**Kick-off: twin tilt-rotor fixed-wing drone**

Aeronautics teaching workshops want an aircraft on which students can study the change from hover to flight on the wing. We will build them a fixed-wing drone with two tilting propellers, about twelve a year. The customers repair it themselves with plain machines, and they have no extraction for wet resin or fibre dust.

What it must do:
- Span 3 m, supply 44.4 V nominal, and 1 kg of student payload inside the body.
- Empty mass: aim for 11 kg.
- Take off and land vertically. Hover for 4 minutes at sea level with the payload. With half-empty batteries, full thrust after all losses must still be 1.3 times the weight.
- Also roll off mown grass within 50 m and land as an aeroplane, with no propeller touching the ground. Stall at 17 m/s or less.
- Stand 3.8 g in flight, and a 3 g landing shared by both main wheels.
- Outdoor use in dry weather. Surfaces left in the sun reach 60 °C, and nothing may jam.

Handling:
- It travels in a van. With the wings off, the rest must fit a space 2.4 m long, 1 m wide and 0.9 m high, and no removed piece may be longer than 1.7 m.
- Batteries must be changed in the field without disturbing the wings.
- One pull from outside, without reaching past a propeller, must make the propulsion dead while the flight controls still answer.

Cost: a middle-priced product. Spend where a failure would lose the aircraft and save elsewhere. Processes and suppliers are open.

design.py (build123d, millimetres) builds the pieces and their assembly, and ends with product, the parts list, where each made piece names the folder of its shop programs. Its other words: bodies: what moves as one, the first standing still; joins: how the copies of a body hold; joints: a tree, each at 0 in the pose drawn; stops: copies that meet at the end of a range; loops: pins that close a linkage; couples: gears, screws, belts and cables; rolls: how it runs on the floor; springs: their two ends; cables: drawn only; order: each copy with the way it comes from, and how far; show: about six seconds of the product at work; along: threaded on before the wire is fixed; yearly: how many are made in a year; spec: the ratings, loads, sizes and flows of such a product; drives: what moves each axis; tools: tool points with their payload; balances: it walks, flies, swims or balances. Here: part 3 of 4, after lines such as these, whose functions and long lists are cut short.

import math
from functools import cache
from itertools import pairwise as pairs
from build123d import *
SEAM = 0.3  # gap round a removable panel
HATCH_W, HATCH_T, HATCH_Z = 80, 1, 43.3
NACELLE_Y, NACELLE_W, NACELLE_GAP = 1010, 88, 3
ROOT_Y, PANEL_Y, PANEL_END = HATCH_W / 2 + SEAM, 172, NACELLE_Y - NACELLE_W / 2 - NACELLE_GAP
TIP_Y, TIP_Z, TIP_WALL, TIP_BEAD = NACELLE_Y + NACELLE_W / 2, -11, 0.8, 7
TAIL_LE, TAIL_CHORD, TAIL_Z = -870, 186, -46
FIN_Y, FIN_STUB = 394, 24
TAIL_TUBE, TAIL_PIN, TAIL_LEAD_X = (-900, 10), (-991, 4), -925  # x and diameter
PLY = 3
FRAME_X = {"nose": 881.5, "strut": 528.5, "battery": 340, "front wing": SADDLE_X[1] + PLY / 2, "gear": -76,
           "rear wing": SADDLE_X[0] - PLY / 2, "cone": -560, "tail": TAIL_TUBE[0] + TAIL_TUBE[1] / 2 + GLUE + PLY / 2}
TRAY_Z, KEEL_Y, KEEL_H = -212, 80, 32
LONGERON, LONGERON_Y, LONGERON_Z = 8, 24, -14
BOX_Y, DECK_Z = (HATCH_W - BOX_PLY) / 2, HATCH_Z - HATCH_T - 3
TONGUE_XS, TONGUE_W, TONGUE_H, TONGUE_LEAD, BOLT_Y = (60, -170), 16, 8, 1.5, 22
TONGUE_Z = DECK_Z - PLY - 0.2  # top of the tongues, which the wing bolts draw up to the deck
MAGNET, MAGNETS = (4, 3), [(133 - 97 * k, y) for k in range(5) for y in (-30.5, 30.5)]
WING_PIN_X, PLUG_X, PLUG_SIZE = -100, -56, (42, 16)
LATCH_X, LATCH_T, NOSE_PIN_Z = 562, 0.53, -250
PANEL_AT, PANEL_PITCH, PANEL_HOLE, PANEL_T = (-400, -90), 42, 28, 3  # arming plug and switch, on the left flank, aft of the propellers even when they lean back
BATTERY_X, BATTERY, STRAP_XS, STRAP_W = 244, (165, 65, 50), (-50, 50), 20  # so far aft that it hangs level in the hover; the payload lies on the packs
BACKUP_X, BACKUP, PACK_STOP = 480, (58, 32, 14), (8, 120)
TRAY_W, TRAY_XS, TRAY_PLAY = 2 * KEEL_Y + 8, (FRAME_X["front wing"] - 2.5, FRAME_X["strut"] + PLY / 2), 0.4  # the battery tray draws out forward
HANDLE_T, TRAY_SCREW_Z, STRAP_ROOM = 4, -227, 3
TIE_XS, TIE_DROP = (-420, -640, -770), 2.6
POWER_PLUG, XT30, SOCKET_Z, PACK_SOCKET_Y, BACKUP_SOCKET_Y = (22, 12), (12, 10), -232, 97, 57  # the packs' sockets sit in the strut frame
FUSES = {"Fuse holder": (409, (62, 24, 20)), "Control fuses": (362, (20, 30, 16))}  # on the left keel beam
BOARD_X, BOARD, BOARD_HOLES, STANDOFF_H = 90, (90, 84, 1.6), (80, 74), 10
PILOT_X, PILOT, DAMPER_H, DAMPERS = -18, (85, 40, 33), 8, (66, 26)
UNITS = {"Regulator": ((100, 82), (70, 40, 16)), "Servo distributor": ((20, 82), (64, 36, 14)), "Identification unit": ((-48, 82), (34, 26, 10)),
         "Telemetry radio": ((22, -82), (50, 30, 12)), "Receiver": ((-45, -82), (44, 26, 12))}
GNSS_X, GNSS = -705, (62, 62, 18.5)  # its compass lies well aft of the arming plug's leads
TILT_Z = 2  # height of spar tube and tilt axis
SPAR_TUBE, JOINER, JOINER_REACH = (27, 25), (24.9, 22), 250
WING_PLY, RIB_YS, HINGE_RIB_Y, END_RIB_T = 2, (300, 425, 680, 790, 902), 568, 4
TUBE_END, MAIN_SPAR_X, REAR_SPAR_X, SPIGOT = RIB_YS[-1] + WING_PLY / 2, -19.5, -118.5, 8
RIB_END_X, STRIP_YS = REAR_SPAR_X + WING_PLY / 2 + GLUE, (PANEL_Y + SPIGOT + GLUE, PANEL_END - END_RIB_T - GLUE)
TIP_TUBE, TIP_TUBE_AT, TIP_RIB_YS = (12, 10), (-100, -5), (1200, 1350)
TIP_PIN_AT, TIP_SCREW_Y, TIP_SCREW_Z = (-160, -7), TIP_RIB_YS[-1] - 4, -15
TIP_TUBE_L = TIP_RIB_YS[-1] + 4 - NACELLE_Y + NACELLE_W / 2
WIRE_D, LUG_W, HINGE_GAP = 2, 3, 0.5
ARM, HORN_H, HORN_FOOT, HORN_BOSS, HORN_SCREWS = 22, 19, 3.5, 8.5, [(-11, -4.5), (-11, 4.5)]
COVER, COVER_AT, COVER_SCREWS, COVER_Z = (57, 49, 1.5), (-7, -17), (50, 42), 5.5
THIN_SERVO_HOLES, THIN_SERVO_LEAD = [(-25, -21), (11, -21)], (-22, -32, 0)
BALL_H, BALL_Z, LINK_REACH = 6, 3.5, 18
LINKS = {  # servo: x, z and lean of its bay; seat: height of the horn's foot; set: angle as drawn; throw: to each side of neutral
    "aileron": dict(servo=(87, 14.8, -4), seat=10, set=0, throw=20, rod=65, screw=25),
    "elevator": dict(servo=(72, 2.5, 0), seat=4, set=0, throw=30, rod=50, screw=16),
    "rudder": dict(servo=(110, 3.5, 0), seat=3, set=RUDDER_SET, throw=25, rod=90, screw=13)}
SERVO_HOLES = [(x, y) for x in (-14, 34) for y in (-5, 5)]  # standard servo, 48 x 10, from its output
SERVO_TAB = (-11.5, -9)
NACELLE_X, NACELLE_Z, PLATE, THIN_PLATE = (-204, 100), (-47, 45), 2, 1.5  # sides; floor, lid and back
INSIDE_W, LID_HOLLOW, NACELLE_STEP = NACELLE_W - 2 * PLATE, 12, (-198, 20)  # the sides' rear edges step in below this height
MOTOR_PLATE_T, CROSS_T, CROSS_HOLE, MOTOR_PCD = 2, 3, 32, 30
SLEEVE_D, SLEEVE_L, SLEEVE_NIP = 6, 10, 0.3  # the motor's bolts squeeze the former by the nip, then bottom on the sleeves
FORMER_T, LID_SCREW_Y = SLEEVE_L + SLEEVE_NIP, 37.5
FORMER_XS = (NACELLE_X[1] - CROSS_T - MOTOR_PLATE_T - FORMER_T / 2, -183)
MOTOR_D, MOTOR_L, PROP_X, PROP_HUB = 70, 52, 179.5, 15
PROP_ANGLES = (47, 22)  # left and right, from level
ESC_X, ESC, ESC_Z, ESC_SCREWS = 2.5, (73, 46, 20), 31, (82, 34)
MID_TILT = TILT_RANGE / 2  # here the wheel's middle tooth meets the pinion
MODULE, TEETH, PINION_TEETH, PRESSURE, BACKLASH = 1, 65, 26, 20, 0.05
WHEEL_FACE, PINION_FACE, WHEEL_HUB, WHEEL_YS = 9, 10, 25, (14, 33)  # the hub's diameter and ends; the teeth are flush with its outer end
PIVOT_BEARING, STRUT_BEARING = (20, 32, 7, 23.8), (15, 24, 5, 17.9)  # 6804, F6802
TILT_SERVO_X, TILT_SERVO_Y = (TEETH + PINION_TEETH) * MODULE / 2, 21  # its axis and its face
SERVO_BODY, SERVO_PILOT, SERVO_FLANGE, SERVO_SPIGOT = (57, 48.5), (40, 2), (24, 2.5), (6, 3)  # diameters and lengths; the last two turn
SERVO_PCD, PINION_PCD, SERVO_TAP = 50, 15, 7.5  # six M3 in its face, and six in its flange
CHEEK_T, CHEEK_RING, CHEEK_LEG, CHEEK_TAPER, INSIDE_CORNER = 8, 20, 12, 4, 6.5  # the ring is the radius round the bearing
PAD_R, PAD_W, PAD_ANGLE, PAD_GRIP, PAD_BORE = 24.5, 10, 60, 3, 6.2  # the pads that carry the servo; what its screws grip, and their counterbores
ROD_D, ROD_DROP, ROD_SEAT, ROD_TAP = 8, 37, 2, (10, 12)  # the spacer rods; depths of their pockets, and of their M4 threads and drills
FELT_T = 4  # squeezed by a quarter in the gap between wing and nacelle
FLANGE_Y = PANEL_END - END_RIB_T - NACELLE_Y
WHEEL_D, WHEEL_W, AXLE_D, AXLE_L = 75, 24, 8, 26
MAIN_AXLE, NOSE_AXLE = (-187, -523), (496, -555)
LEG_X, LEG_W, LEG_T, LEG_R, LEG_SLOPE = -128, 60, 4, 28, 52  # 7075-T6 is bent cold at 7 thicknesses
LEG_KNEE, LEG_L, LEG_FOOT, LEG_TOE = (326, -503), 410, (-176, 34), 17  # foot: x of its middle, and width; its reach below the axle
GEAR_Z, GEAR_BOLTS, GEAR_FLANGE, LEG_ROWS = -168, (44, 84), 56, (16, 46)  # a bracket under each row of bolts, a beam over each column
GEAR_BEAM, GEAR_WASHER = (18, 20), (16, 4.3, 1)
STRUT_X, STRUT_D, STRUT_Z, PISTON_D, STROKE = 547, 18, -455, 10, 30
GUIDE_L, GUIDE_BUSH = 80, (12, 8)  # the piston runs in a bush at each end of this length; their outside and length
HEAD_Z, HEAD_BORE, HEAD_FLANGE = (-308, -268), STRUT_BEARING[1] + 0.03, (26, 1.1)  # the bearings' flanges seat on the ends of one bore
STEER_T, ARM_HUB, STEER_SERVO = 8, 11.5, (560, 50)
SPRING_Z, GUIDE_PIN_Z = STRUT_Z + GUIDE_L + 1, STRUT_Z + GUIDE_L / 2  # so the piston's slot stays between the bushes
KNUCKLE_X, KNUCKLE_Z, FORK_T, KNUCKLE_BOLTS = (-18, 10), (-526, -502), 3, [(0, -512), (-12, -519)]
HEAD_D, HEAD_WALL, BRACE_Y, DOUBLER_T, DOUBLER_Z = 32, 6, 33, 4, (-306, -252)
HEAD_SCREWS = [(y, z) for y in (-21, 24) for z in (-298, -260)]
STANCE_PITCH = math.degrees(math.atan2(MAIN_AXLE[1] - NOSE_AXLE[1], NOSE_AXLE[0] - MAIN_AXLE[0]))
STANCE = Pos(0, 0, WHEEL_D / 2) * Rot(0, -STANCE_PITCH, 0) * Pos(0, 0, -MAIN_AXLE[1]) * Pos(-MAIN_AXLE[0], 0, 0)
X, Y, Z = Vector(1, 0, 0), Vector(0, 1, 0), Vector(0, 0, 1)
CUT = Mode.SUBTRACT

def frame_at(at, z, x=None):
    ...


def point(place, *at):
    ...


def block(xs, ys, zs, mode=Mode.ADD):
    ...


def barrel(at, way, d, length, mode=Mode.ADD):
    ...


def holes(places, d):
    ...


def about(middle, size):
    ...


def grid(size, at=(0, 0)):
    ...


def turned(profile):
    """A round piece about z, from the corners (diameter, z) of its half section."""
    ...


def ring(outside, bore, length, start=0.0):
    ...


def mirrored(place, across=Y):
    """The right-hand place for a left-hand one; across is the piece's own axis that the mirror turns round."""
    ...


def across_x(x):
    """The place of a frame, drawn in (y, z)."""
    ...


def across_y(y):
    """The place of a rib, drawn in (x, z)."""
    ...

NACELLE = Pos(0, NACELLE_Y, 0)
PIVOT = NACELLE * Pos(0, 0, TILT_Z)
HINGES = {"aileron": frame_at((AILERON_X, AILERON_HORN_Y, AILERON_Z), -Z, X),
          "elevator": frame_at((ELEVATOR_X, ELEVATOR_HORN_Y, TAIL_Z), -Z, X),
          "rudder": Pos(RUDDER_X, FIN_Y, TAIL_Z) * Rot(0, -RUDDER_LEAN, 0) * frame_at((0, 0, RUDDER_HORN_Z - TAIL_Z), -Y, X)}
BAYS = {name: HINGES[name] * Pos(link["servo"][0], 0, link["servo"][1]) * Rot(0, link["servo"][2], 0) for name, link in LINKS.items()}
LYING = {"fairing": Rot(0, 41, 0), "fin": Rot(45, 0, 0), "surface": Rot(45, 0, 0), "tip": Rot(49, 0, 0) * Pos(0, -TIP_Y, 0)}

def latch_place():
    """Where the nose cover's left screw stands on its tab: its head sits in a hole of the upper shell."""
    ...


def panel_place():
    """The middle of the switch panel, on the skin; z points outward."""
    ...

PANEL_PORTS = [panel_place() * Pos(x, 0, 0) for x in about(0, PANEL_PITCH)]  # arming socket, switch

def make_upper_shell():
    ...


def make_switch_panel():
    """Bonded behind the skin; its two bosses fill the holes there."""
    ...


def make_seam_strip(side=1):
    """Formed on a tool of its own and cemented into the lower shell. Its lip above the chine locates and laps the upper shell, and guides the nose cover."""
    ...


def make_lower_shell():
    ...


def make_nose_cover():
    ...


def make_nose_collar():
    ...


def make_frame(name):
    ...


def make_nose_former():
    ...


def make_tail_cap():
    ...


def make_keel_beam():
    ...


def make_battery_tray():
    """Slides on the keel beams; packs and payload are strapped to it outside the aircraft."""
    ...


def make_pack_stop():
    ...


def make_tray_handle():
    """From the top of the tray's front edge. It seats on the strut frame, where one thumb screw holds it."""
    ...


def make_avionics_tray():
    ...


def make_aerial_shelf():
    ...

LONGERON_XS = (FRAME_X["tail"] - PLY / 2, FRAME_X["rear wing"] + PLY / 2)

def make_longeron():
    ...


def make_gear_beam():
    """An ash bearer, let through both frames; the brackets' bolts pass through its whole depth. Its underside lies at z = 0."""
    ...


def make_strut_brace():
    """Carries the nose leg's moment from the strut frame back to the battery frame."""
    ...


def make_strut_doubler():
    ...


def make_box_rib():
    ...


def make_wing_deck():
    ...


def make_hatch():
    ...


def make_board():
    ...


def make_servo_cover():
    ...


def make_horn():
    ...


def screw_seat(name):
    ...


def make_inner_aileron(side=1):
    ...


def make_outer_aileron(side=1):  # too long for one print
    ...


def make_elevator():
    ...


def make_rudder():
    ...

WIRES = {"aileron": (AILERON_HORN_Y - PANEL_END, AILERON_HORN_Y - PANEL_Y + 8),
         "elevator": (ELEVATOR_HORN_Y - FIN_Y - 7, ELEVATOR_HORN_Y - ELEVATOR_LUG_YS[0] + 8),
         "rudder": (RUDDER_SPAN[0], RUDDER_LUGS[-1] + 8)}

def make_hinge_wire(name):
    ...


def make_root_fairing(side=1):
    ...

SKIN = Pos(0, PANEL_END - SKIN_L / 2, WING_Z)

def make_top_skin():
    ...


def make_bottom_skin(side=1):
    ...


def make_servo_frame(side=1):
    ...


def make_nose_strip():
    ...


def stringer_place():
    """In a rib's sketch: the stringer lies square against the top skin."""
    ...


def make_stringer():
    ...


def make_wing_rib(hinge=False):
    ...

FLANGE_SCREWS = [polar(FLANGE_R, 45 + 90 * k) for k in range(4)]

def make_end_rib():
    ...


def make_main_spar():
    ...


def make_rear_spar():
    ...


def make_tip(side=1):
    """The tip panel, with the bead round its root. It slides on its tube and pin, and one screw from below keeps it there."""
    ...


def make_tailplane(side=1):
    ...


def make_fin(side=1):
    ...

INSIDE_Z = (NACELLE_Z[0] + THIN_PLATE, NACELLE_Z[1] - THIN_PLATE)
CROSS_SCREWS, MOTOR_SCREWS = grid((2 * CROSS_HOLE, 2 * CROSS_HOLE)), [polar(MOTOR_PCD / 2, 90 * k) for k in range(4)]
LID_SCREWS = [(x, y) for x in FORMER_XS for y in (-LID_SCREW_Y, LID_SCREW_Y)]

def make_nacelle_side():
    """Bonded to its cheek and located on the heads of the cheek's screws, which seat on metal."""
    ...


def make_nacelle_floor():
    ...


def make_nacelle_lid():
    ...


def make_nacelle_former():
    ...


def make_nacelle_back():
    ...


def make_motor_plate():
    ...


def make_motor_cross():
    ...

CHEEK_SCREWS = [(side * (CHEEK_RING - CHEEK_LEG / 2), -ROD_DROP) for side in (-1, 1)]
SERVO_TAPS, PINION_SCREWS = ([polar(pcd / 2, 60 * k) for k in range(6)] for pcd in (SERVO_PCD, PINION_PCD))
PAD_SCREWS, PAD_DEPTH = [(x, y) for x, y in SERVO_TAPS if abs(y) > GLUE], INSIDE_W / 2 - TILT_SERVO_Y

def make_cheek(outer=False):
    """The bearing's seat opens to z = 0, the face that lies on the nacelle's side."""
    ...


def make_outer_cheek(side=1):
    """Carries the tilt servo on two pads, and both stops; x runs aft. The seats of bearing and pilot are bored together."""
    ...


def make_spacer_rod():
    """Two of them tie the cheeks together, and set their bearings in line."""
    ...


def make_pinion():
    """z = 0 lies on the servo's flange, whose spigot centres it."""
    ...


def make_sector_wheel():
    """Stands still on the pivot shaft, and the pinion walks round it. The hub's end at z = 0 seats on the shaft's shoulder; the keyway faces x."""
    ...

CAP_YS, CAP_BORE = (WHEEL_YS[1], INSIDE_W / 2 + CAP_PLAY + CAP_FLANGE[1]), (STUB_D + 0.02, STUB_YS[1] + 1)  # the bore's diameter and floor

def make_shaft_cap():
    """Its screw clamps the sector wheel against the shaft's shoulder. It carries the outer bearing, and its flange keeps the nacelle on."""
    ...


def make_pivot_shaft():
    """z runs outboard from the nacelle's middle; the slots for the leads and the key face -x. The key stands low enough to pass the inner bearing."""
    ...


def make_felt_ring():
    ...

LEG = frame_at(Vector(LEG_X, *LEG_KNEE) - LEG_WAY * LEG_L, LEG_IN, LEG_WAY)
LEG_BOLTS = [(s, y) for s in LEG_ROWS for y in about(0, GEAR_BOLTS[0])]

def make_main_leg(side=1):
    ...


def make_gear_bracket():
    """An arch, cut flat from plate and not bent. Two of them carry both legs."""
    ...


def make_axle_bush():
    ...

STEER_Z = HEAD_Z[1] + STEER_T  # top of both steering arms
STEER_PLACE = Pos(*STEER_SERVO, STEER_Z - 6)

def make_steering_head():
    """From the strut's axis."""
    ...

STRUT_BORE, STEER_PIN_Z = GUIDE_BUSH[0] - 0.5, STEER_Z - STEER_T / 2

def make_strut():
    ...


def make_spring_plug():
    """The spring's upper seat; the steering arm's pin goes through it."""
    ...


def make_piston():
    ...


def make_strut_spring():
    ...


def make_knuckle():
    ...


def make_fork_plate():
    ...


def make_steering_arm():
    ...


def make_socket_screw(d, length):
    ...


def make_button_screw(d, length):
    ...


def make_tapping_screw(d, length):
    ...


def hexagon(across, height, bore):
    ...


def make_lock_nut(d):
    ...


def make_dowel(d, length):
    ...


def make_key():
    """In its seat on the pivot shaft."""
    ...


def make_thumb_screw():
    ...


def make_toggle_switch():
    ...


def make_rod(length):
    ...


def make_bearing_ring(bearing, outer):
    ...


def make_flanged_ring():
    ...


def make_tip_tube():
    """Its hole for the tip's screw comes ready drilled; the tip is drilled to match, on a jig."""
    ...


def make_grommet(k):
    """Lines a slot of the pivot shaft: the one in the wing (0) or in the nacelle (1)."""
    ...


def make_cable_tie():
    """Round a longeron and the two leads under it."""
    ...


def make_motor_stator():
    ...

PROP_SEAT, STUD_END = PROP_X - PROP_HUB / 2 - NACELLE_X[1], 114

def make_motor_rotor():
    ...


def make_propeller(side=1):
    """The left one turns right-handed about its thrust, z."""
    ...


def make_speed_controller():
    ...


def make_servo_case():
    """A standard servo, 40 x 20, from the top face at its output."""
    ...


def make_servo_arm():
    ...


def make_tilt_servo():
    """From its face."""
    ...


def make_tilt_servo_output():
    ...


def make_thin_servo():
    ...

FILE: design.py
def make_thin_servo_arm():
    with BuildPart() as p:
        barrel((0, -10.4, 0), Y, 5, 10)
        with BuildSketch(Plane.XZ):
            Circle(4.5)
            with Locations((0, ARM / 2)):
                SlotCenterToCenter(ARM, 6, 90)
            holes([(0, ARM)], 2)
        extrude(amount=1.5, both=True)
    return p.part


def make_link_ball():
    with BuildPart() as p:
        with Locations((0, 0, BALL_Z)):
            Sphere(2.7)
        barrel((0, 0, 0), Z, 3.4, BALL_H)
        block((-3, 3), (-3, 3), (BALL_H, BALL_H + 1), CUT)
        barrel((0, 0, 0), Z, 2.1, BALL_H, CUT)
    return p.part


def make_link_socket():
    """From the ball's middle; the rod comes from +x."""
    with BuildPart() as p:
        Cylinder(4.5, 3)
        barrel((3.5, 0, 0), X, 5, LINK_REACH - 3.5)
        Sphere(2.76, mode=CUT)
        barrel((LINK_REACH, 0, 0), -X, 3, 11, CUT)
    return p.part


def make_wheel_hub():
    half = AXLE_L / 2 - 0.3
    with BuildPart() as p:
        add(turned([(AXLE_D + 0.1, -half), (14, -half), (16, -4), (38, -4), (40, -10), (44, -10), (44, 10), (40, 10), (38, 4), (16, 4), (14, half), (AXLE_D + 0.1, half)]))
        with PolarLocations(13.5, 6):
            Cylinder(4, 10, mode=CUT)
    return p.part


def make_tyre():
    with BuildPart() as p:
        add(ring(WHEEL_D, 44, WHEEL_W, -WHEEL_W / 2))
        fillet(p.edges().filter_by(GeomType.CIRCLE).group_by(SortBy.RADIUS)[-1], 10)
    return p.part


def make_unit(size, r=3):
    """A bought box of electronics, or a pack, standing on z = 0."""
    with BuildPart() as p:
        with BuildSketch():
            RectangleRounded(*size[:2], r)
        extrude(amount=size[2])
        chamfer(p.edges().group_by(Axis.Z)[-1], 1)
    return p.part


def make_autopilot():
    length, width, height = PILOT
    with BuildPart() as p:
        add(make_unit((length, width, 15)))
        add(make_unit((38, 38, height)))
        for x in (-34, 34):  # sockets
            block(about(x, 9), about(0, 32), (9, 15), CUT)
    return p.part


def make_strap():
    half, top = BATTERY[1] + 0.5, BATTERY[2]
    with BuildPart() as p:
        block(about(0, STRAP_W), (-half - 1.5, half + 1.5), (-PLY - 1.5, top + 1.5))
        block(about(0, STRAP_W), (-half, half), (-PLY, top), CUT)
    return p.part


def make_connector(size, depth, socket):
    """A keyed socket or its plug, from the face where they meet; the socket lies toward -z. The key's bevelled end, toward -x, is minus."""
    with BuildPart() as p:
        block(about(0, size[0]), about(0, size[1]), (0, -depth if socket else depth))
        with BuildSketch() as key:
            Rectangle(size[0] - 4 + 0.2 * socket, size[1] - 4 + 0.2 * socket)
            chamfer(key.vertices().group_by(Axis.X)[0], 2.5)
        extrude(amount=-8 - 0.6 * socket, mode=CUT if socket else Mode.ADD)
    return p.part


# ---------------------------------------------------------------- places

def put_at(part, *places):
    return [STANCE * place * part for place in places]


def both(*places, across=Y):
    """Places on the left, then their mirror images on the right."""
    return [*places, *(mirrored(place, across) for place in places)]


def left(make, place=Location()):
    return STANCE * place * make(1)


def right(make, place=Location()):
    return STANCE * mirrored(place) * make(-1)


def on(place, spots, z=0.0, way=Z):
    """Places of screws at spots (x, y) of a place, with their heads toward way."""
    return [place * frame_at((x, y, z), way, X) for x, y in spots]


def linkage(name):
    """Places of a linkage's moving parts, the two balls among them."""
    link = LINKS[name]
    surface = HINGES[name] * Rot(0, link["set"], 0)
    arm = BAYS[name] * Rot(0, link["set"] - link["servo"][2], 0)
    horn = surface * Pos(0, 0, link["seat"])
    balls = [arm * frame_at((0, 1.5, ARM), Y, X), horn * frame_at((0, 1.5, HORN_H), Y, X)]
    return dict(surface=surface, arm=arm, horn=horn, balls=balls, **pushrod(balls, link["rod"]))


def pushrod(balls, length):
    a, b = (point(ball, 0, 0, BALL_Z) for ball in balls)
    way, up = (b - a).normalized(), Plane(balls[0]).z_dir
    sockets = [frame_at(a, up, way), frame_at(b, up, -way)]
    return dict(sockets=sockets, nuts=[s * frame_at((LINK_REACH, 0, 0), X, Y) for s in sockets], rod=frame_at((a + b + way * length) / 2, way))


LINKAGES = {name: linkage(name) for name in LINKS}
STRUT = Pos(STRUT_X, 0, 0)
STEER_BALLS = [Pos(STEER_SERVO[0] + ARM, STEER_SERVO[1], STEER_Z), Pos(STRUT_X + ARM, 0, STEER_Z)]
STEERING = pushrod(STEER_BALLS, 30)


def linked(places, across=Y):
    """places(name) for each control surface, left and right."""
    return [place for name in LINKS for place in both(*places(name), across=across)]


def along_y(y, x=0.0, z=0.0, way=Y):
    return frame_at((x, y, z), way, X)


NOSE_FORMER_X = FRAME_X["nose"] + PLY + SEAM
GEAR = Pos(LEG_X, 0, GEAR_Z)
SIDE_YS = (-NACELLE_W / 2 + PLATE / 2, NACELLE_W / 2 - PLATE / 2)
CHEEKS = [PIVOT * frame_at((0, way * INSIDE_W / 2, 0), way * Y, -way * X) for way in (-1, 1)]
PIVOT_BEARINGS = [c * Pos(0, 0, -PIVOT_BEARING[2]) for c in CHEEKS]
SHAFT = PIVOT * frame_at((0, 0, 0), Y, X) * Rot(0, 0, -MID_TILT)
TILT_SERVO = PIVOT * along_y(TILT_SERVO_Y, TILT_SERVO_X)
TILT_OUTPUT = TILT_SERVO * Rot(0, 0, MID_TILT * TEETH / PINION_TEETH)  # so its teeth lie in the wheel's gaps
FRONT = NACELLE * across_x(NACELLE_X[1])  # the motor's base
PROPELLERS = [side_place * Rot(0, 0, angle) for side_place, angle in zip((FRONT, Pos(0, -2 * NACELLE_Y, 0) * FRONT), PROP_ANGLES)]
LID = NACELLE * Pos(0, 0, NACELLE_Z[1])
MAIN_HUB = along_y(LEG_KNEE[0] + AXLE_L / 2, *MAIN_AXLE)
NOSE_HUB = along_y(0, *NOSE_AXLE)
HUBS = [*both(MAIN_HUB), NOSE_HUB]
FORK_Y = AXLE_L / 2 + FORK_T
STRUT_BEARINGS = [STRUT * frame_at((0, 0, z), way, X) for z, way in zip(HEAD_Z, (Z, -Z))]
BOARD_PLACE = Pos(BOARD_X, 0, TRAY_Z + STANDOFF_H)
TRAY_END = Pos(TRAY_XS[1], 0, TRAY_Z)
PACK_PLUG, BACKUP_PLUG = (frame_at((TRAY_XS[1] + 2, y, SOCKET_Z), X, Z) for y in (PACK_SOCKET_Y, BACKUP_SOCKET_Y))
FUSE_PLACES = {name: along_y(KEEL_Y + PLY / 2, x, TRAY_Z - PLY - KEEL_H / 2) for name, (x, _) in FUSES.items()}
STRIPS = across_y(sum(STRIP_YS) / 2)
WING_PLUG = along_y(HATCH_W / 2, PLUG_X, 0)

if __name__ == "__main__":
    assembly = Compound(children=[
        STANCE * make_lower_shell(),  # Lower shell
        STANCE * make_upper_shell(),  # Upper shell
        left(make_seam_strip),  # Left seam strip
        right(make_seam_strip),  # Right seam strip
        STANCE * panel_place() * make_switch_panel(),  # Switch panel
        STANCE * make_nose_cover(),  # Nose cover
        STANCE * make_nose_collar(),  # Nose collar
        STANCE * across_x(NOSE_FORMER_X) * make_nose_former(),  # Nose former
        STANCE * frame_at((NOSE_FORMER_X + PLY / 2, 0, NOSE_PIN_Z), -X) * make_dowel(4, 12),  # Nose pin
        *put_at(ring(5, 4, 6, -6), *both(latch_place()), *both(*on(Location(), [(x, BOLT_Y) for x in TONGUE_XS], TONGUE_Z))),  # Insert
        *put_at(make_socket_screw(4, 8), *both(latch_place())),  # Nose cover screw
        STANCE * across_x(FRAME_X["nose"]) * make_frame("nose"),  # Nose frame
        STANCE * across_x(FRAME_X["strut"]) * make_frame("strut"),  # Strut frame
        STANCE * across_x(FRAME_X["battery"]) * make_frame("battery"),  # Battery frame
        STANCE * across_x(FRAME_X["front wing"]) * make_frame("front wing"),  # Front wing frame
        STANCE * across_x(FRAME_X["gear"]) * make_frame("gear"),  # Gear frame
        STANCE * across_x(FRAME_X["rear wing"]) * make_frame("rear wing"),  # Rear wing frame
        STANCE * across_x(FRAME_X["cone"]) * make_frame("cone"),  # Cone frame
        STANCE * across_x(FRAME_X["tail"]) * make_frame("tail"),  # Tail frame
        STANCE * make_tail_cap(),  # Tail cap
        *put_at(make_keel_beam(), *both(across_y(KEEL_Y), across=Z)),  # Keel beam
        *put_at(make_longeron(), *both(Pos(sum(LONGERON_XS) / 2, LONGERON_Y, LONGERON_Z))),  # Longeron
        *put_at(make_cable_tie(), *both(*(across_x(x) * Pos(LONGERON_Y, LONGERON_Z, 0) for x in TIE_XS), across=Z)),  # Cable tie
        STANCE * Pos(0, 0, TRAY_Z - PLY / 2) * make_battery_tray(),  # Battery tray
        *put_at(make_pack_stop(), *(frame_at((x, 0, TRAY_Z + PACK_STOP[0] / 2), Z, Y) for x in about(BATTERY_X, BATTERY[0] + PACK_STOP[0] + 1))),  # Pack stop
        STANCE * TRAY_END * make_tray_handle(),  # Tray handle
        STANCE * frame_at((TRAY_XS[1] + HANDLE_T, 0, TRAY_SCREW_Z), X) * make_thumb_screw(),  # Tray screw
        STANCE * frame_at((TRAY_XS[1] - PLY, 0, TRAY_SCREW_Z), X) * turned([(4, -1), (15, -1), (15, 0), (5.4, 0), (5.4, PLY - 0.2), (4, PLY - 0.2)]),  # Tray nut
        STANCE * Pos(0, 0, TRAY_Z - PLY / 2) * make_avionics_tray(),  # Avionics tray
        STANCE * Pos(GNSS_X, 0, LONGERON_Z + (LONGERON + PLY) / 2) * make_aerial_shelf(),  # Aerial shelf
        *put_at(make_box_rib(), *both(across_y(BOX_Y), across=Z)),  # Wing box rib
        STANCE * Pos(0, 0, DECK_Z - PLY / 2) * make_wing_deck(),  # Wing deck
        STANCE * along_y(-HATCH_W / 2, 0, TILT_Z) * ring(*SPAR_TUBE, HATCH_W),  # Joiner sleeve
        STANCE * along_y(-ROOT_Y - JOINER_REACH, 0, TILT_Z) * ring(*JOINER, 2 * (ROOT_Y + JOINER_REACH)),  # Wing joiner
        *put_at(make_button_screw(4, 10), *both(*on(Location(), [(x, BOLT_Y) for x in TONGUE_XS], DECK_Z))),  # Wing bolt
        STANCE * Pos(0, 0, HATCH_Z - HATCH_T / 2) * make_hatch(),  # Hatch
        *put_at(turned([(0, 0), (MAGNET[0], 0), MAGNET, (0, MAGNET[1])]), *on(Location(), MAGNETS, DECK_Z - PLY), *on(Location(), MAGNETS, DECK_Z)),  # Magnet

        *put_at(make_unit(BATTERY, 5), *both(Pos(BATTERY_X, BATTERY[1] / 2 + 0.5, TRAY_Z))),  # Battery pack
        *put_at(make_strap(), *(Pos(BATTERY_X + x, 0, TRAY_Z) for x in STRAP_XS)),  # Battery strap
        STANCE * BOARD_PLACE * make_board(),  # Distribution board
        *put_at(hexagon(5.5, STANDOFF_H, 3), *on(BOARD_PLACE, grid(BOARD_HOLES), -STANDOFF_H)),  # Board standoff
        *put_at(make_button_screw(3, 6), *on(BOARD_PLACE, grid(BOARD_HOLES), BOARD[2]), *on(BOARD_PLACE, grid(BOARD_HOLES), -STANDOFF_H - PLY, -Z)),  # Board screw
        *put_at(turned([(0, 0), (11, 0), (11, 2), (8, DAMPER_H / 2), (11, DAMPER_H - 2), (11, DAMPER_H), (0, DAMPER_H)]), *on(Location(), grid(DAMPERS, (PILOT_X, 0)), TRAY_Z)),  # Damper
        STANCE * Pos(PILOT_X, 0, TRAY_Z + DAMPER_H) * make_autopilot(),  # Autopilot
        STANCE * Pos(*UNITS["Regulator"][0], TRAY_Z) * make_unit(UNITS["Regulator"][1]),  # Regulator
        STANCE * Pos(*UNITS["Servo distributor"][0], TRAY_Z) * make_unit(UNITS["Servo distributor"][1]),  # Servo distributor
        STANCE * Pos(BACKUP_X, 0, TRAY_Z) * make_unit(BACKUP),  # Backup pack
        STANCE * Pos(*UNITS["Identification unit"][0], TRAY_Z) * make_unit(UNITS["Identification unit"][1]),  # Identification unit
        STANCE * FUSE_PLACES["Fuse holder"] * make_unit(FUSES["Fuse holder"][1]),  # Fuse holder
        STANCE * FUSE_PLACES["Control fuses"] * make_unit(FUSES["Control fuses"][1]),  # Control fuses
        STANCE * Pos(*UNITS["Telemetry radio"][0], TRAY_Z) * make_unit(UNITS["Telemetry radio"][1]),  # Telemetry radio
        STANCE * Pos(*UNITS["Receiver"][0], TRAY_Z) * make_unit(UNITS["Receiver"][1]),  # Receiver
        STANCE * Pos(GNSS_X, 0, LONGERON_Z + LONGERON / 2 + PLY) * make_unit(GNSS, 30),  # Satellite receiver
        STANCE * PANEL_PORTS[0] * make_connector(POWER_PLUG, 20, True),  # Arming socket
        STANCE * PANEL_PORTS[0] * make_connector(POWER_PLUG, 22, False),  # Arming plug
        STANCE * PANEL_PORTS[1] * make_toggle_switch(),  # Control switch
        STANCE * PANEL_PORTS[1] * hexagon(10, 3, 6),  # Switch nut
        STANCE * BACKUP_PLUG * make_connector(XT30, 12, True),  # Backup socket
        STANCE * BACKUP_PLUG * make_connector(XT30, 14, False),  # Backup plug
        *put_at(make_connector(POWER_PLUG, 20, True), *both(PACK_PLUG)),  # Battery socket
        *put_at(make_connector(POWER_PLUG, 22, False), *both(PACK_PLUG)),  # Battery plug
        *put_at(make_connector(PLUG_SIZE, 12, True), *both(WING_PLUG)),  # Wing socket
        *put_at(make_connector(PLUG_SIZE, 12, False), *both(WING_PLUG)),  # Wing plug

        left(make_root_fairing, LYING["fairing"].inverse()),  # Left root fairing
        right(make_root_fairing, LYING["fairing"].inverse()),  # Right root fairing
        *put_at(make_dowel(6, 30), *both(along_y(ROOT_Y - 10, WING_PIN_X))),  # Incidence pin
        *put_at(ring(*SPAR_TUBE, TUBE_END - ROOT_Y), *both(along_y(ROOT_Y, 0, TILT_Z))),  # Spar tube
        *put_at(make_wing_rib(), *both(*map(across_y, RIB_YS), across=Z)),  # Wing rib
        *put_at(make_wing_rib(True), *both(across_y(HINGE_RIB_Y), across=Z)),  # Hinge rib
        *put_at(make_end_rib(), *both(across_y(PANEL_END - END_RIB_T / 2), across=Z)),  # End rib
        *put_at(make_main_spar(), *both(across_x(MAIN_SPAR_X), across=Z)),  # Main spar
        *put_at(make_rear_spar(), *both(across_x(REAR_SPAR_X), across=Z)),  # Rear spar
        *put_at(make_nose_strip(), *both(STRIPS, across=Z)),  # Nose strip
        *put_at(make_stringer(), *both(STRIPS * stringer_place(), across=Z)),  # Stringer
        *put_at(make_top_skin(), *both(SKIN)),  # Top skin
        left(make_bottom_skin, SKIN),  # Left bottom skin
        right(make_bottom_skin, SKIN),  # Right bottom skin
        left(make_servo_frame, BAYS["aileron"]),  # Left servo frame
        right(make_servo_frame, BAYS["aileron"]),  # Right servo frame
        left(make_inner_aileron, HINGES["aileron"] * LYING["surface"].inverse()),  # Left inner aileron
        right(make_inner_aileron, HINGES["aileron"] * LYING["surface"].inverse()),  # Right inner aileron
        left(make_outer_aileron, HINGES["aileron"] * LYING["surface"].inverse()),  # Left outer aileron
        right(make_outer_aileron, HINGES["aileron"] * LYING["surface"].inverse()),  # Right outer aileron
        *put_at(make_hinge_wire("aileron"), *both(HINGES["aileron"] * along_y(WIRES["aileron"][0]))),  # Aileron wire

        *put_at(make_pivot_shaft(), SHAFT, mirrored(SHAFT)),  # Pivot shaft
        *put_at(make_button_screw(3, 8), *both(*on(SHAFT, FLANGE_SCREWS, FLANGE_Y + END_RIB_T))),  # Flange screw
        *put_at(make_grommet(0), *both(SHAFT)),  # Wing grommet
        *put_at(make_grommet(1), *both(SHAFT)),  # Nacelle grommet
        *put_at(make_felt_ring(), *both(SHAFT * Pos(0, 0, (FELT_T - NACELLE_W) / 2 - NACELLE_GAP))),  # Felt ring
        *put_at(make_sector_wheel(), *both(SHAFT * frame_at((0, 0, WHEEL_YS[0]), -Z, -X))),  # Sector wheel
        *put_at(make_key(), *both(SHAFT)),  # Wheel key
        *put_at(make_shaft_cap(), *both(SHAFT)),  # Shaft cap
        *put_at(make_button_screw(6, 16), *both(SHAFT * Pos(0, 0, CAP_YS[1]))),  # Shaft screw
        *put_at(make_bearing_ring(PIVOT_BEARING, False), *both(*PIVOT_BEARINGS)),  # Pivot bearing inner ring
        *put_at(make_bearing_ring(PIVOT_BEARING, True), *both(*PIVOT_BEARINGS)),  # Pivot bearing outer ring
        *put_at(make_cheek(), *both(CHEEKS[0], across=X)),  # Cheek
        left(make_outer_cheek, CHEEKS[1]),  # Left outer cheek
        right(make_outer_cheek, CHEEKS[1]),  # Right outer cheek
        *put_at(make_spacer_rod(), *both(*on(CHEEKS[0], CHEEK_SCREWS, ROD_SEAT - CHEEK_T, -Z))),  # Spacer rod
        *put_at(make_button_screw(4, 14), *both(*(p for c in CHEEKS for p in on(c, CHEEK_SCREWS)))),  # Cheek screw
        *put_at(make_tilt_servo(), *both(TILT_SERVO)),  # Tilt servo
        *put_at(make_tilt_servo_output(), *both(TILT_OUTPUT)),  # Tilt servo output
        *put_at(make_button_screw(3, 8), *both(*on(TILT_SERVO, PAD_SCREWS, PAD_GRIP))),  # Tilt servo screw
        *put_at(make_pinion(), *both(TILT_OUTPUT * Pos(0, 0, SERVO_FLANGE[1]))),  # Pinion
        *put_at(make_button_screw(3, 16), *both(*on(TILT_OUTPUT, PINION_SCREWS, SERVO_FLANGE[1] + PINION_FACE))),  # Pinion screw
        *put_at(make_nacelle_side(), *both(*(NACELLE * across_y(y) for y in SIDE_YS), across=Z)),  # Nacelle side
        *put_at(make_nacelle_floor(), *both(NACELLE * Pos(0, 0, NACELLE_Z[0] + THIN_PLATE / 2))),  # Nacelle floor
        *put_at(make_nacelle_former(), *both(*(NACELLE * across_x(x) for x in FORMER_XS), across=X)),  # Nacelle former
        *put_at(make_nacelle_back(), *both(NACELLE * across_x(FORMER_XS[1] - (FORMER_T + THIN_PLATE) / 2), across=X)),  # Nacelle back
        *put_at(make_nacelle_lid(), *both(LID * Pos(0, 0, -THIN_PLATE / 2))),  # Nacelle lid

        *put_at(make_tapping_screw(2.2, 9.5), *both(*on(LID, LID_SCREWS))),  # Lid screw
        *put_at(make_speed_controller(), *both(NACELLE * Pos(ESC_X, 0, ESC_Z))),  # Speed controller
        *put_at(make_button_screw(3, 6), *both(*on(LID, grid(ESC_SCREWS, (ESC_X, 0))))),  # Controller screw
        *put_at(make_motor_plate(), *both(FRONT * Pos(0, 0, -CROSS_T - MOTOR_PLATE_T / 2), across=X)),  # Motor plate
        *put_at(make_motor_cross(), *both(FRONT * Pos(0, 0, -CROSS_T / 2))),  # Motor cross
        *put_at(make_socket_screw(4, 10), *both(*on(FRONT, MOTOR_SCREWS, -CROSS_T, -Z))),  # Motor screw
        *put_at(make_socket_screw(4, 25), *both(*on(FRONT, CROSS_SCREWS))),  # Cross screw
        *put_at(ring(SLEEVE_D, 4.2, SLEEVE_L), *both(*on(FRONT, CROSS_SCREWS, -CROSS_T - MOTOR_PLATE_T, -Z))),  # Cross sleeve
        *put_at(ring(9, 4.3, 0.8), *both(*on(FRONT, CROSS_SCREWS, -CROSS_T - MOTOR_PLATE_T - FORMER_T, -Z))),  # Cross washer
        *put_at(make_lock_nut(4), *both(*on(FRONT, CROSS_SCREWS, -CROSS_T - MOTOR_PLATE_T - FORMER_T - 0.8, -Z))),  # Cross nut
        *put_at(make_motor_stator(), *both(FRONT)),  # Motor stator
        *put_at(make_motor_rotor(), *PROPELLERS),  # Motor rotor
        STANCE * PROPELLERS[0] * Pos(0, 0, PROP_SEAT + PROP_HUB / 2) * make_propeller(1),  # Left propeller
        STANCE * PROPELLERS[1] * Pos(0, 0, PROP_SEAT + PROP_HUB / 2) * make_propeller(-1),  # Right propeller
        *put_at(ring(20, 10.5, 2), *(p * Pos(0, 0, PROP_SEAT + PROP_HUB) for p in PROPELLERS)),  # Propeller washer
        *put_at(make_lock_nut(10), *(p * Pos(0, 0, PROP_SEAT + PROP_HUB + 2) for p in PROPELLERS)),  # Propeller nut

        *put_at(make_tip_tube(), *both(along_y(NACELLE_Y - NACELLE_W / 2, *TIP_TUBE_AT))),  # Tip tube
        *put_at(make_dowel(4, 16), *both(along_y(TIP_Y - 6, *TIP_PIN_AT))),  # Tip pin
        *put_at(make_tapping_screw(2.9, 25), *both(*on(Location(), [(TIP_TUBE_AT[0], TIP_SCREW_Y)], TIP_SCREW_Z, -Z))),  # Tip screw
        left(make_tip, LYING["tip"].inverse()),  # Left tip
        right(make_tip, LYING["tip"].inverse()),  # Right tip

        STANCE * along_y(-FIN_Y - 4, TAIL_TUBE[0], TAIL_Z) * ring(TAIL_TUBE[1], 8, 2 * FIN_Y + 8),  # Tail tube
        STANCE * along_y(-84, TAIL_PIN[0], TAIL_Z) * ring(TAIL_PIN[1], 2, 168),  # Tail pin
        left(make_tailplane),  # Left tailplane
        right(make_tailplane),  # Right tailplane
        *put_at(make_elevator(), *both(HINGES["elevator"], across=Z)),  # Elevator
        *put_at(make_hinge_wire("elevator"), *both(HINGES["elevator"] * along_y(WIRES["elevator"][0]))),  # Elevator wire
        left(make_fin, LYING["fin"].inverse()),  # Left fin
        right(make_fin, LYING["fin"].inverse()),  # Right fin
        *put_at(make_rudder(), *(p * LYING["surface"].inverse() for p in both(LINKAGES["rudder"]["surface"], across=Z))),  # Rudder
        *put_at(make_hinge_wire("rudder"), *both(HINGES["rudder"] * along_y(WIRES["rudder"][0]))),  # Rudder wire

        *put_at(make_thin_servo(), *linked(lambda n: [BAYS[n]], Z)),  # Thin servo
        *put_at(make_thin_servo_arm(), *linked(lambda n: [LINKAGES[n]["arm"]], X)),  # Thin servo arm
        *put_at(make_tapping_screw(2.2, 9.5), *linked(lambda n: on(BAYS[n], THIN_SERVO_HOLES, 1))),  # Servo screw
        *put_at(make_servo_cover(), *linked(lambda n: [BAYS[n] * Pos(0, 0, COVER_Z + COVER[2] / 2)], Z)),  # Servo cover
        *put_at(make_tapping_screw(2.2, 9.5), *linked(lambda n: on(BAYS[n], grid(COVER_SCREWS, COVER_AT), COVER_Z + COVER[2]))),  # Cover screw
        *put_at(make_horn(), *linked(lambda n: [LINKAGES[n]["horn"]])),  # Horn
        *put_at(make_tapping_screw(2.2, LINKS["aileron"]["screw"]), *both(*on(LINKAGES["aileron"]["surface"], HORN_SCREWS, -screw_seat("aileron"), -Z))),  # Aileron horn screw
        *put_at(make_tapping_screw(2.2, LINKS["elevator"]["screw"]), *both(*on(LINKAGES["elevator"]["surface"], HORN_SCREWS, -screw_seat("elevator"), -Z))),  # Elevator horn screw
        *put_at(make_tapping_screw(2.2, LINKS["rudder"]["screw"]), *both(*on(LINKAGES["rudder"]["surface"], HORN_SCREWS, -screw_seat("rudder"), -Z))),  # Rudder horn screw
        *put_at(make_link_ball(), *linked(lambda n: LINKAGES[n]["balls"]), *STEER_BALLS),  # Link ball
        *put_at(make_link_socket(), *linked(lambda n: LINKAGES[n]["sockets"]), *STEERING["sockets"]),  # Link socket
        *put_at(make_socket_screw(2, 10), *(p * Pos(0, 0, BALL_H) for p in (*linked(lambda n: LINKAGES[n]["balls"][:1]), *STEER_BALLS))),  # Link screw
        *put_at(make_socket_screw(2, 12), *(p * Pos(0, 0, BALL_H) for p in linked(lambda n: LINKAGES[n]["balls"][1:]))),  # Horn link screw
        *put_at(make_lock_nut(2), *linked(lambda n: on(LINKAGES[n]["balls"][1], [(0, 0)], -3, -Z))),  # Link nut
        *put_at(hexagon(5.5, 2.4, 3), *linked(lambda n: LINKAGES[n]["nuts"]), *STEERING["nuts"]),  # Jam nut
        *put_at(make_rod(LINKS["aileron"]["rod"]), *both(LINKAGES["aileron"]["rod"])),  # Aileron pushrod
        *put_at(make_rod(LINKS["elevator"]["rod"]), *both(LINKAGES["elevator"]["rod"])),  # Elevator pushrod
        *put_at(make_rod(LINKS["rudder"]["rod"]), *both(LINKAGES["rudder"]["rod"])),  # Rudder pushrod
        STANCE * STEERING["rod"] * make_rod(30),  # Steering pushrod

        *put_at(make_gear_bracket(), *(GEAR * across_x(x) for x in about(0, GEAR_BOLTS[0]))),  # Gear bracket
        left(make_main_leg, LEG),  # Left main leg
        right(make_main_leg, LEG),  # Right main leg
        *put_at(make_gear_beam(), *both(Pos(0, GEAR_BOLTS[1] / 2, GEAR_Z))),  # Gear beam
        *put_at(ring(*GEAR_WASHER), *on(GEAR, grid(GEAR_BOLTS), GEAR_BEAM[1])),  # Gear washer
        *put_at(make_socket_screw(4, 30), *on(GEAR, grid(GEAR_BOLTS), GEAR_BEAM[1] + GEAR_WASHER[2])),  # Gear bolt
        *put_at(make_socket_screw(4, 12), *both(*on(LEG, LEG_BOLTS, 0, -Z))),  # Leg bolt
        *put_at(make_wheel_hub(), *HUBS),  # Wheel hub
        *put_at(make_tyre(), *HUBS),  # Tyre
        *put_at(make_axle_bush(), *(h * Pos(0, 0, -AXLE_L / 2) for h in HUBS)),  # Axle bush
        *put_at(ring(10, 5.3, 1), *both(MAIN_HUB * Pos(0, 0, AXLE_L / 2))),  # Axle washer
        *put_at(make_button_screw(5, 40), *both(MAIN_HUB * Pos(0, 0, AXLE_L / 2 + 1)), NOSE_HUB * Pos(0, 0, FORK_Y)),  # Axle bolt
        *put_at(make_lock_nut(5), *both(*on(MAIN_HUB, [(0, 0)], -AXLE_L / 2 - LEG_T, -Z)), *on(NOSE_HUB, [(0, 0)], -FORK_Y, -Z)),  # Axle nut
        STANCE * STRUT * make_steering_head(),  # Steering head
        *put_at(make_socket_screw(4, 20), *on(across_x(FRAME_X["strut"]), HEAD_SCREWS, PLY / 2 + HEAD_WALL)),  # Head screw
        STANCE * across_x(FRAME_X["strut"] - (PLY + DOUBLER_T) / 2) * make_strut_doubler(),  # Strut doubler
        *put_at(make_strut_brace(), *both(across_y(BRACE_Y), across=Z)),  # Strut brace
        *put_at(ring(9, 4.3, 0.8), *on(across_x(FRAME_X["strut"]), HEAD_SCREWS, -PLY / 2 - DOUBLER_T, -Z)),  # Head washer
        *put_at(make_lock_nut(4), *on(across_x(FRAME_X["strut"]), HEAD_SCREWS, -PLY / 2 - DOUBLER_T - 0.8, -Z)),  # Head nut
        *put_at(make_bearing_ring(STRUT_BEARING, False), *STRUT_BEARINGS),  # Strut bearing inner ring
        *put_at(make_flanged_ring(), *STRUT_BEARINGS),  # Strut bearing outer ring
        STANCE * STRUT * make_strut(),  # Strut
        STANCE * STRUT * Pos(0, 0, STEER_Z) * make_steering_arm(),  # Steering arm
        STANCE * along_y(-9, STRUT_X, GUIDE_PIN_Z) * make_dowel(3, 18),  # Strut pin
        STANCE * along_y(-11, STRUT_X, STEER_PIN_Z) * make_dowel(3, 22),  # Steering pin
        STANCE * STRUT * make_spring_plug(),  # Spring plug
        *put_at(ring(GUIDE_BUSH[0], PISTON_D + 0.06, GUIDE_BUSH[1]), *(STRUT * Pos(0, 0, STRUT_Z + z) for z in (GUIDE_L - GUIDE_BUSH[1], 0.5))),  # Guide bush
        STANCE * STRUT * Pos(0, 0, SPRING_Z) * make_strut_spring(),  # Strut spring
        STANCE * STRUT * make_piston(),  # Piston
        STANCE * STRUT * make_knuckle(),  # Knuckle
        *put_at(make_fork_plate(), *both(STRUT * across_y(FORK_Y - FORK_T / 2), across=Z)),  # Fork plate
        *put_at(make_button_screw(4, 40), *(STRUT * along_y(FORK_Y, x, z) for x, z in KNUCKLE_BOLTS)),  # Fork bolt
        *put_at(make_lock_nut(4), *(STRUT * along_y(-FORK_Y, x, z, -Y) for x, z in KNUCKLE_BOLTS)),  # Fork nut
        STANCE * STEER_PLACE * make_servo_case(),  # Steering servo
        STANCE * STEER_PLACE * make_servo_arm(),  # Steering servo arm
        *put_at(make_tapping_screw(2.9, 13), *on(STEER_PLACE, SERVO_HOLES, SERVO_TAB[1])),  # Steering servo screw
    ])


# ---------------------------------------------------------------- product

GREY, BLACK, WOOD, NYLON = "#8fa0b4 paint", "#1b1b1e plastic", "birch", "#d8d8d2 plastic"
DARK_PAINT, BRIGHT = "#1e1e22 paint", "stainless steel"
SIDES = ("Left", "Right")


def made(material, finish, *names):
    return {n: {"folder": n.lower().replace(" ", "_"), "material": material, "finish": finish} for n in names}


def paired(*names):
    return [f"{side} {n}" for n in names for side in SIDES]


def bought(name, finish=None, grams=None, **more):
    return {"bought": name, **({"finish": finish} if finish else {}), **({"grams": grams} if grams else {}), **more}


def carbon(size, length):
    grams = math.pi / 4 * (size[0] ** 2 - size[1] ** 2) * length * 1.55e-3
    return bought(f"roll-wrapped carbon fibre tube {size[0]} x {size[1]}, {length:.0f} long", BLACK, round(grams))


def thread(d, pitch, start, end, male=False):
    return {"male": male, "d": d, "pitch": pitch, "from": list(start), "to": list(end)}


def copy(piece, *numbers):
    return [f"{piece}-{n}" for n in numbers or (1,)]


def of(piece, k, count=1):
    """The copies of the k-th set, counted from 0: left, then right."""
    return copy(piece, *range(k * count + 1, (k + 1) * count + 1))


def own(piece, k):
    return copy(f"{SIDES[k]} {piece}")


def each(piece, count):
    return of(piece, 0, count)


def join(first, second, how="glue"):
    return [[a, b, how] for a in first for b in second]


def pairwise(first, second, how):
    return [[a, b, how] for a, b in zip(first, second)]


def spot(at, k=0):
    """A point of the left side (k = 0), or its mirror image (1), on the floor."""
    at = Vector(at)
    return [round(v, 3) for v in point(STANCE, at.X, -at.Y if k else at.Y, at.Z)]


def heading(way, k=0):
    way = Vector(way).normalized()
    return [round(v, 6) for v in point(Rot(0, -STANCE_PITCH, 0), way.X, -way.Y if k else way.Y, way.Z)]


def step(names, way=None, travel=60, k=0):
    return {"put": names, "from": heading(way, k), "travel": travel} if way else {"put": names}


def moves(names, *legs):
    return {"put": names, "path": [[round(v * length, 3) for v in heading(way)] for way, length in legs]}


def group(name, way, travel, steps, k=0):
    return [{"group": name, "steps": steps}, step([f"@{name}"], way, travel, k)]


def hinge(name, on_body, at, axis, k=0, **more):
    return {"name": name, "type": "hinge", "on": on_body, "moves": name, "at": spot(at, k), "axis": heading(axis), **more}


MOTOR = "brushless outrunner motor 70 x 52, 210 KV, 44.4 V, 2800 W at the shaft and 72 A for 30 s, 52 A continuous, with propeller adapter"
TILT_SERVO_NAME = "servo actuator 57 x 51, 48 V (24 to 60), planetary 10:1, 5 N m, peak 14 N m, 315 rpm, with driver, absolute encoder on its output and CAN port"
STEER_SERVO_NAME = "standard servo 40 x 20, 7.4 V, 2 N m, metal gears, potentiometer"
THIN_SERVO_NAME = "thin wing servo 30 x 10 x 35, 7.4 V, 1.5 N m, metal gears, potentiometer"
WHEEL_NAME, LINK_NAME, WING_PLUG_NAME = "aircraft wheel 75 x 24", "ball link M3, bore 2", "wing connector, 2 x 80 A, 3 x 15 A and 4 signal pins"
FRAMES = [f"{name.capitalize()} frame" for name in FRAME_X]

pieces = {
    **made("ASA", GREY, "Lower shell", "Upper shell", "Nose cover", "Hatch"), **made("ASA", NYLON, *paired("seam strip")),
    **made("PA12", GREY, "Tail cap", "Switch panel", "Elevator", "Rudder", *paired("root fairing", "inner aileron", "outer aileron", "tip", "tailplane", "fin")),
    **made("PA12", NYLON, "Nose collar", "Horn", "Steering head", "Tray handle", *paired("servo frame")),
    **made("PA12", BLACK, "Nacelle former"),
    **made("plywood", WOOD, *FRAMES, "Nose former", "Keel beam", "Battery tray", "Avionics tray", "Aerial shelf", "Wing box rib", "Wing deck",
           "Strut brace", "Strut doubler", "Wing rib", "Hinge rib", "Main spar", "Rear spar"), **made("ash", "ash", "Gear beam"),
    **made("plywood", GREY, "End rib", "Top skin", *paired("bottom skin")), **made("spruce", "spruce", "Longeron", "Nose strip", "Stringer", "Pack stop"),
    **made("plywood", DARK_PAINT, "Nacelle side", "Nacelle floor", "Nacelle lid", "Nacelle back"), **made("phenolic laminate", BLACK, "Servo cover"),
    **made("aluminium 6061-T6", "black anodised", "Motor plate", "Motor cross", "Strut", "Fork plate"), **made("aluminium 7075-T6", "black anodised", *paired("main leg")),
    **made("aluminium 6061-T6", "aluminium", "Cheek", *paired("outer cheek"), "Spacer rod", "Knuckle", "Steering arm", "Spring plug"),
    **made("aluminium 7075-T6", "aluminium", "Pivot shaft", "Shaft cap", "Sector wheel", "Gear bracket", "Piston"), **made("steel C45", "steel", "Pinion"),
    **made("stainless steel 303", BRIGHT, "Axle bush"),
    **made("spring steel", "steel", "Strut spring"), **made("felt", "#303030 felt", "Felt ring"), **made("FR4", "green", "Distribution board"),
    "Spar tube": carbon(SPAR_TUBE, TUBE_END - ROOT_Y), "Joiner sleeve": carbon(SPAR_TUBE, HATCH_W), "Wing joiner": carbon(JOINER, 2 * (ROOT_Y + JOINER_REACH)),
    "Tip tube": carbon(TIP_TUBE, TIP_TUBE_L), "Tail tube": carbon((TAIL_TUBE[1], 8), 2 * FIN_Y + 8), "Tail pin": carbon((TAIL_PIN[1], 2), 168),
    **{f"{name.capitalize()} wire": bought(f"pultruded carbon fibre rod {WIRE_D}, {b - a:.0f} long", BLACK, round(0.005 * (b - a), 1)) for name, (a, b) in WIRES.items()},
    "Motor stator": bought(MOTOR, DARK_PAINT, 280, threads=[thread(4, 0.7, (x, y, 0), (x, y, 9)) for x, y in MOTOR_SCREWS]),
    "Motor rotor": bought(MOTOR, "#2c2b33 paint", 210, threads=[thread(10, 1.5, (0, 0, STUD_END), (0, 0, PROP_SEAT + 12), True)]),
    "Left propeller": bought("carbon propeller 20 x 10, to 9500 rpm, right-hand", BLACK, 62), "Right propeller": bought("carbon propeller 20 x 10, to 9500 rpm, left-hand", BLACK, 62),
    "Speed controller": bought("brushless speed controller 60 V 80 A, finned, with input capacitors and an opto-isolated signal input", "#303034 paint", 105,
                               threads=[thread(3, 0.5, (x, y, INSIDE_Z[1] - ESC_Z), (x, y, INSIDE_Z[1] - ESC_Z - 4)) for x, y in grid(ESC_SCREWS)]),
    "Tilt servo": bought(TILT_SERVO_NAME, BLACK, 280, threads=[thread(3, 0.5, (x, y, 0), (x, y, -SERVO_TAP)) for x, y in SERVO_TAPS]),
    "Tilt servo output": bought(TILT_SERVO_NAME, "steel", 30, threads=[thread(3, 0.5, (x, y, SERVO_FLANGE[1]), (x, y, SERVO_FLANGE[1] - SERVO_TAP)) for x, y in PINION_SCREWS]),
    "Guide bush": bought("PTFE-lined plain bush 10 x 12 x 8", "bronze", 2), "Cross sleeve": bought("spacer sleeve 6 x 4.2 x 10", "aluminium", 0.4),
    "Tray screw": bought("knurled thumb screw DIN 464 M4 x 10", BRIGHT, 8, threads=[thread(4, 0.7, (0, 0, 0), (0, 0, -10), True)]),
    "Tray nut": bought("pronged tee nut M4, short", "zinc steel", 1.5, threads=[thread(4, 0.7, (0, 0, -1), (0, 0, PLY - 0.2))]),
    "Steering servo": bought(STEER_SERVO_NAME, BLACK, 52),
    "Steering servo arm": bought(STEER_SERVO_NAME, "aluminium", 6, threads=[thread(2, 0.4, (ARM, 0, 6), (ARM, 0, 3))]),
    "Thin servo": bought(THIN_SERVO_NAME, "#7a2a24 paint", 26),
    "Thin servo arm": bought(THIN_SERVO_NAME, "#5a2a24 paint", 3, threads=[thread(2, 0.4, (0, 1.5, ARM), (0, -1.5, ARM))]),
    "Link ball": bought(LINK_NAME, "steel", 0.6), "Link socket": bought(LINK_NAME, BLACK, 0.6, threads=[thread(3, 0.5, (LINK_REACH, 0, 0), (LINK_REACH - 11, 0, 0))]),
    "Wheel hub": bought(WHEEL_NAME, "#3a3a3c plastic", 18, material="PA6"), "Tyre": bought(WHEEL_NAME, "black rubber", 32, material="rubber"),
    "Battery pack": bought("lithium polymer pack 6S 22.2 V 8 Ah 25 C, with protection and thermistor", "#24478c plastic", 1060),
    "Battery strap": bought("hook-and-loop strap 20 x 500", "black fabric", 8, material="fabric"),
    "Backup pack": bought("lithium polymer backup pack 2S 7.4 V 0.8 Ah 45 C, with protection and thermistor", "#24478c plastic", 45),
    "Regulator": bought("switching regulator 60 V to 7.4 V 30 A and 5 V 3 A, with fused backup input and switch input", "#b03028 paint", 70),
    "Servo distributor": bought("servo power distributor 7.4 V 40 A, 12 outputs with an electronic fuse each", "#505860 plastic", 30),
    "Control switch": bought("locking toggle switch, sealed", BRIGHT, 6, threads=[thread(6, 0.75, (0, 0, 5), (0, 0, -PANEL_T), True)]),
    "Backup socket": bought("XT30 panel socket 30 A", "#e8c020 plastic", 2), "Backup plug": bought("XT30 plug 30 A", "#e8c020 plastic", 2),
    "Autopilot": bought("autopilot 5 V 2.5 W, three inertial units, two barometers, 16 pulse outputs", BLACK, 81),
    "Satellite receiver": bought("satellite receiver with compass 5 V", BLACK, 38), "Receiver": bought("control receiver 2.4 GHz 5 V", BLACK, 15),
    "Telemetry radio": bought("telemetry radio 900 MHz 5 V 1 W", "#505860 plastic", 22), "Identification unit": bought("remote identification unit 5 V", "#e0e0e0 plastic", 10),
    "Fuse holder": bought("MIDI fuse 58 V 125 A in holder", BLACK, 32), "Control fuses": bought("three mini blade fuses 58 V 10 A in one holder", BLACK, 12),
    "Arming socket": bought("anti-spark arming switch 150 A, 6 mm contacts", "#e8c020 plastic", 10),
    "Arming plug": bought("anti-spark arming switch 150 A, 6 mm contacts", "#e8c020 plastic", 12),
    "Battery socket": bought("keyed two-pole socket 150 A, 6 mm contacts", "#e8c020 plastic", 9),
    "Battery plug": bought("keyed two-pole plug 150 A, 6 mm contacts", "#e8c020 plastic", 10),
    "Wing socket": bought(WING_PLUG_NAME + ", socket", "#e8c020 plastic", 8), "Wing plug": bought(WING_PLUG_NAME + ", plug", "#e8c020 plastic", 8),
    "Damper": bought("silicone gel damper 11 x 8, self-adhesive", "#3060c0 rubber", 0.7, material="rubber"),
    "Board standoff": bought("hexagon standoff M3 x 10", "aluminium", 0.5, threads=[thread(3, 0.5, (0, 0, 0), (0, 0, STANDOFF_H))]),
    "Wheel key": bought("parallel key DIN 6885 A 5 x 5 x 18", "steel", 3.3, material="steel C45"),
    **{f"Pivot bearing {which} ring": bought("BEARING 6804") for which in ("inner", "outer")},
    **{f"Strut bearing {which} ring": bought("flanged ball bearing F6802-2RS, 15 x 24 x 5", "steel", grams) for which, grams in (("inner", 2.5), ("outer", 5.5))},
    **{f"{name.capitalize()} pushrod": bought(f"ROD M3x{link['rod']}", BRIGHT) for name, link in LINKS.items()},
    **{f"{name.capitalize()} horn screw": bought(f"TAPPING 2.2x{link['screw']}", BRIGHT) for name, link in LINKS.items()},
    **{name: bought(size, "blackened steel") for name, size in (("Nose cover screw", "ISO4762 M4x8"), ("Cheek screw", "ISO7380 M4x14"))},
    **{name: bought(size, BRIGHT) for name, size in {
        "Nose pin": "ISO2338 4x12", "Incidence pin": "ISO2338 6x30", "Strut pin": "ISO2338 3x18", "Steering pin": "ISO2338 3x22",
        "Switch nut": "ISO4035 M6x0.75", "Pinion screw": "ISO7380 M3x16", "Cross washer": "ISO7089 M4",
        "Wing bolt": "ISO7380 M4x10", "Board screw": "ISO7380 M3x6", "Controller screw": "ISO7380 M3x6", "Flange screw": "ISO7380 M3x8",
        "Gear bolt": "ISO4762 M4x30", "Shaft screw": "ISO7380 M6x16", "Axle bolt": "ISO7380 M5x40", "Fork bolt": "ISO7380 M4x40", "Tilt servo screw": "ISO7380 M3x8",
        "Motor screw": "ISO4762 M4x10", "Cross screw": "ISO4762 M4x25", "Head screw": "ISO4762 M4x20", "Link screw": "ISO4762 M2x10", "Horn link screw": "ISO4762 M2x12",
        "Lid screw": "TAPPING 2.2x9.5", "Servo screw": "TAPPING 2.2x9.5", "Cover screw": "TAPPING 2.2x9.5", "Steering servo screw": "TAPPING 2.9x13",
        "Cross nut": "ISO10511 M4", "Head nut": "ISO10511 M4", "Fork nut": "ISO10511 M4", "Axle nut": "ISO7040 M5", "Link nut": "ISO10511 M2", "Jam nut": "ISO4032 M3",
        "Propeller nut": "ISO7040 M10", "Propeller washer": "ISO7089 M10", "Axle washer": "ISO7089 M5", "Head washer": "ISO7089 M4",
        "Leg bolt": "ISO4762 M4x12", "Tip pin": "ISO2338 4x16", "Tip screw": "TAPPING 2.9x25",
        "Magnet": "MAGNET 4x3", "Steering pushrod": "ROD M3x30"}.items()},
    "Gear washer": bought("large washer M4, 16 x 4.3 x 1", BRIGHT, 1.5),
    "Wing grommet": bought("rubber edge grommet strip, 80 long", "black rubber", 0.3, material="rubber"),
    "Nacelle grommet": bought("rubber edge grommet strip, 60 long", "black rubber", 0.2, material="rubber"),
    "Cable tie": bought("nylon cable tie 2.5 x 100", BLACK, 0.2, material="PA6", flexible=True),
    "Insert": bought("INSERT M4x6"),
}

bodies = {"airframe": copy("Lower shell"), "hatch": copy("Hatch") + of("Magnet", 1, len(MAGNETS))}
joints = [hinge("hatch", "airframe", (0, 0, HATCH_Z), Z, type="slide", range=[0, 40], loose=True)]  # ten pairs of magnets hold it with 45 N, and peel off one by one
loops, couples, drives = [], [], []
LOWER, UPPER, RIBS, DECK = copy("Lower shell"), copy("Upper shell"), each("Wing box rib", 2), copy("Wing deck")
frame = {name: copy(f"{name.capitalize()} frame") for name in FRAME_X}
TRAY_UNITS, FUSE_UNITS, SEAMS = [f"{name}-1" for name in UNITS], [f"{name}-1" for name in FUSES], own("seam strip", 0) + own("seam strip", 1)
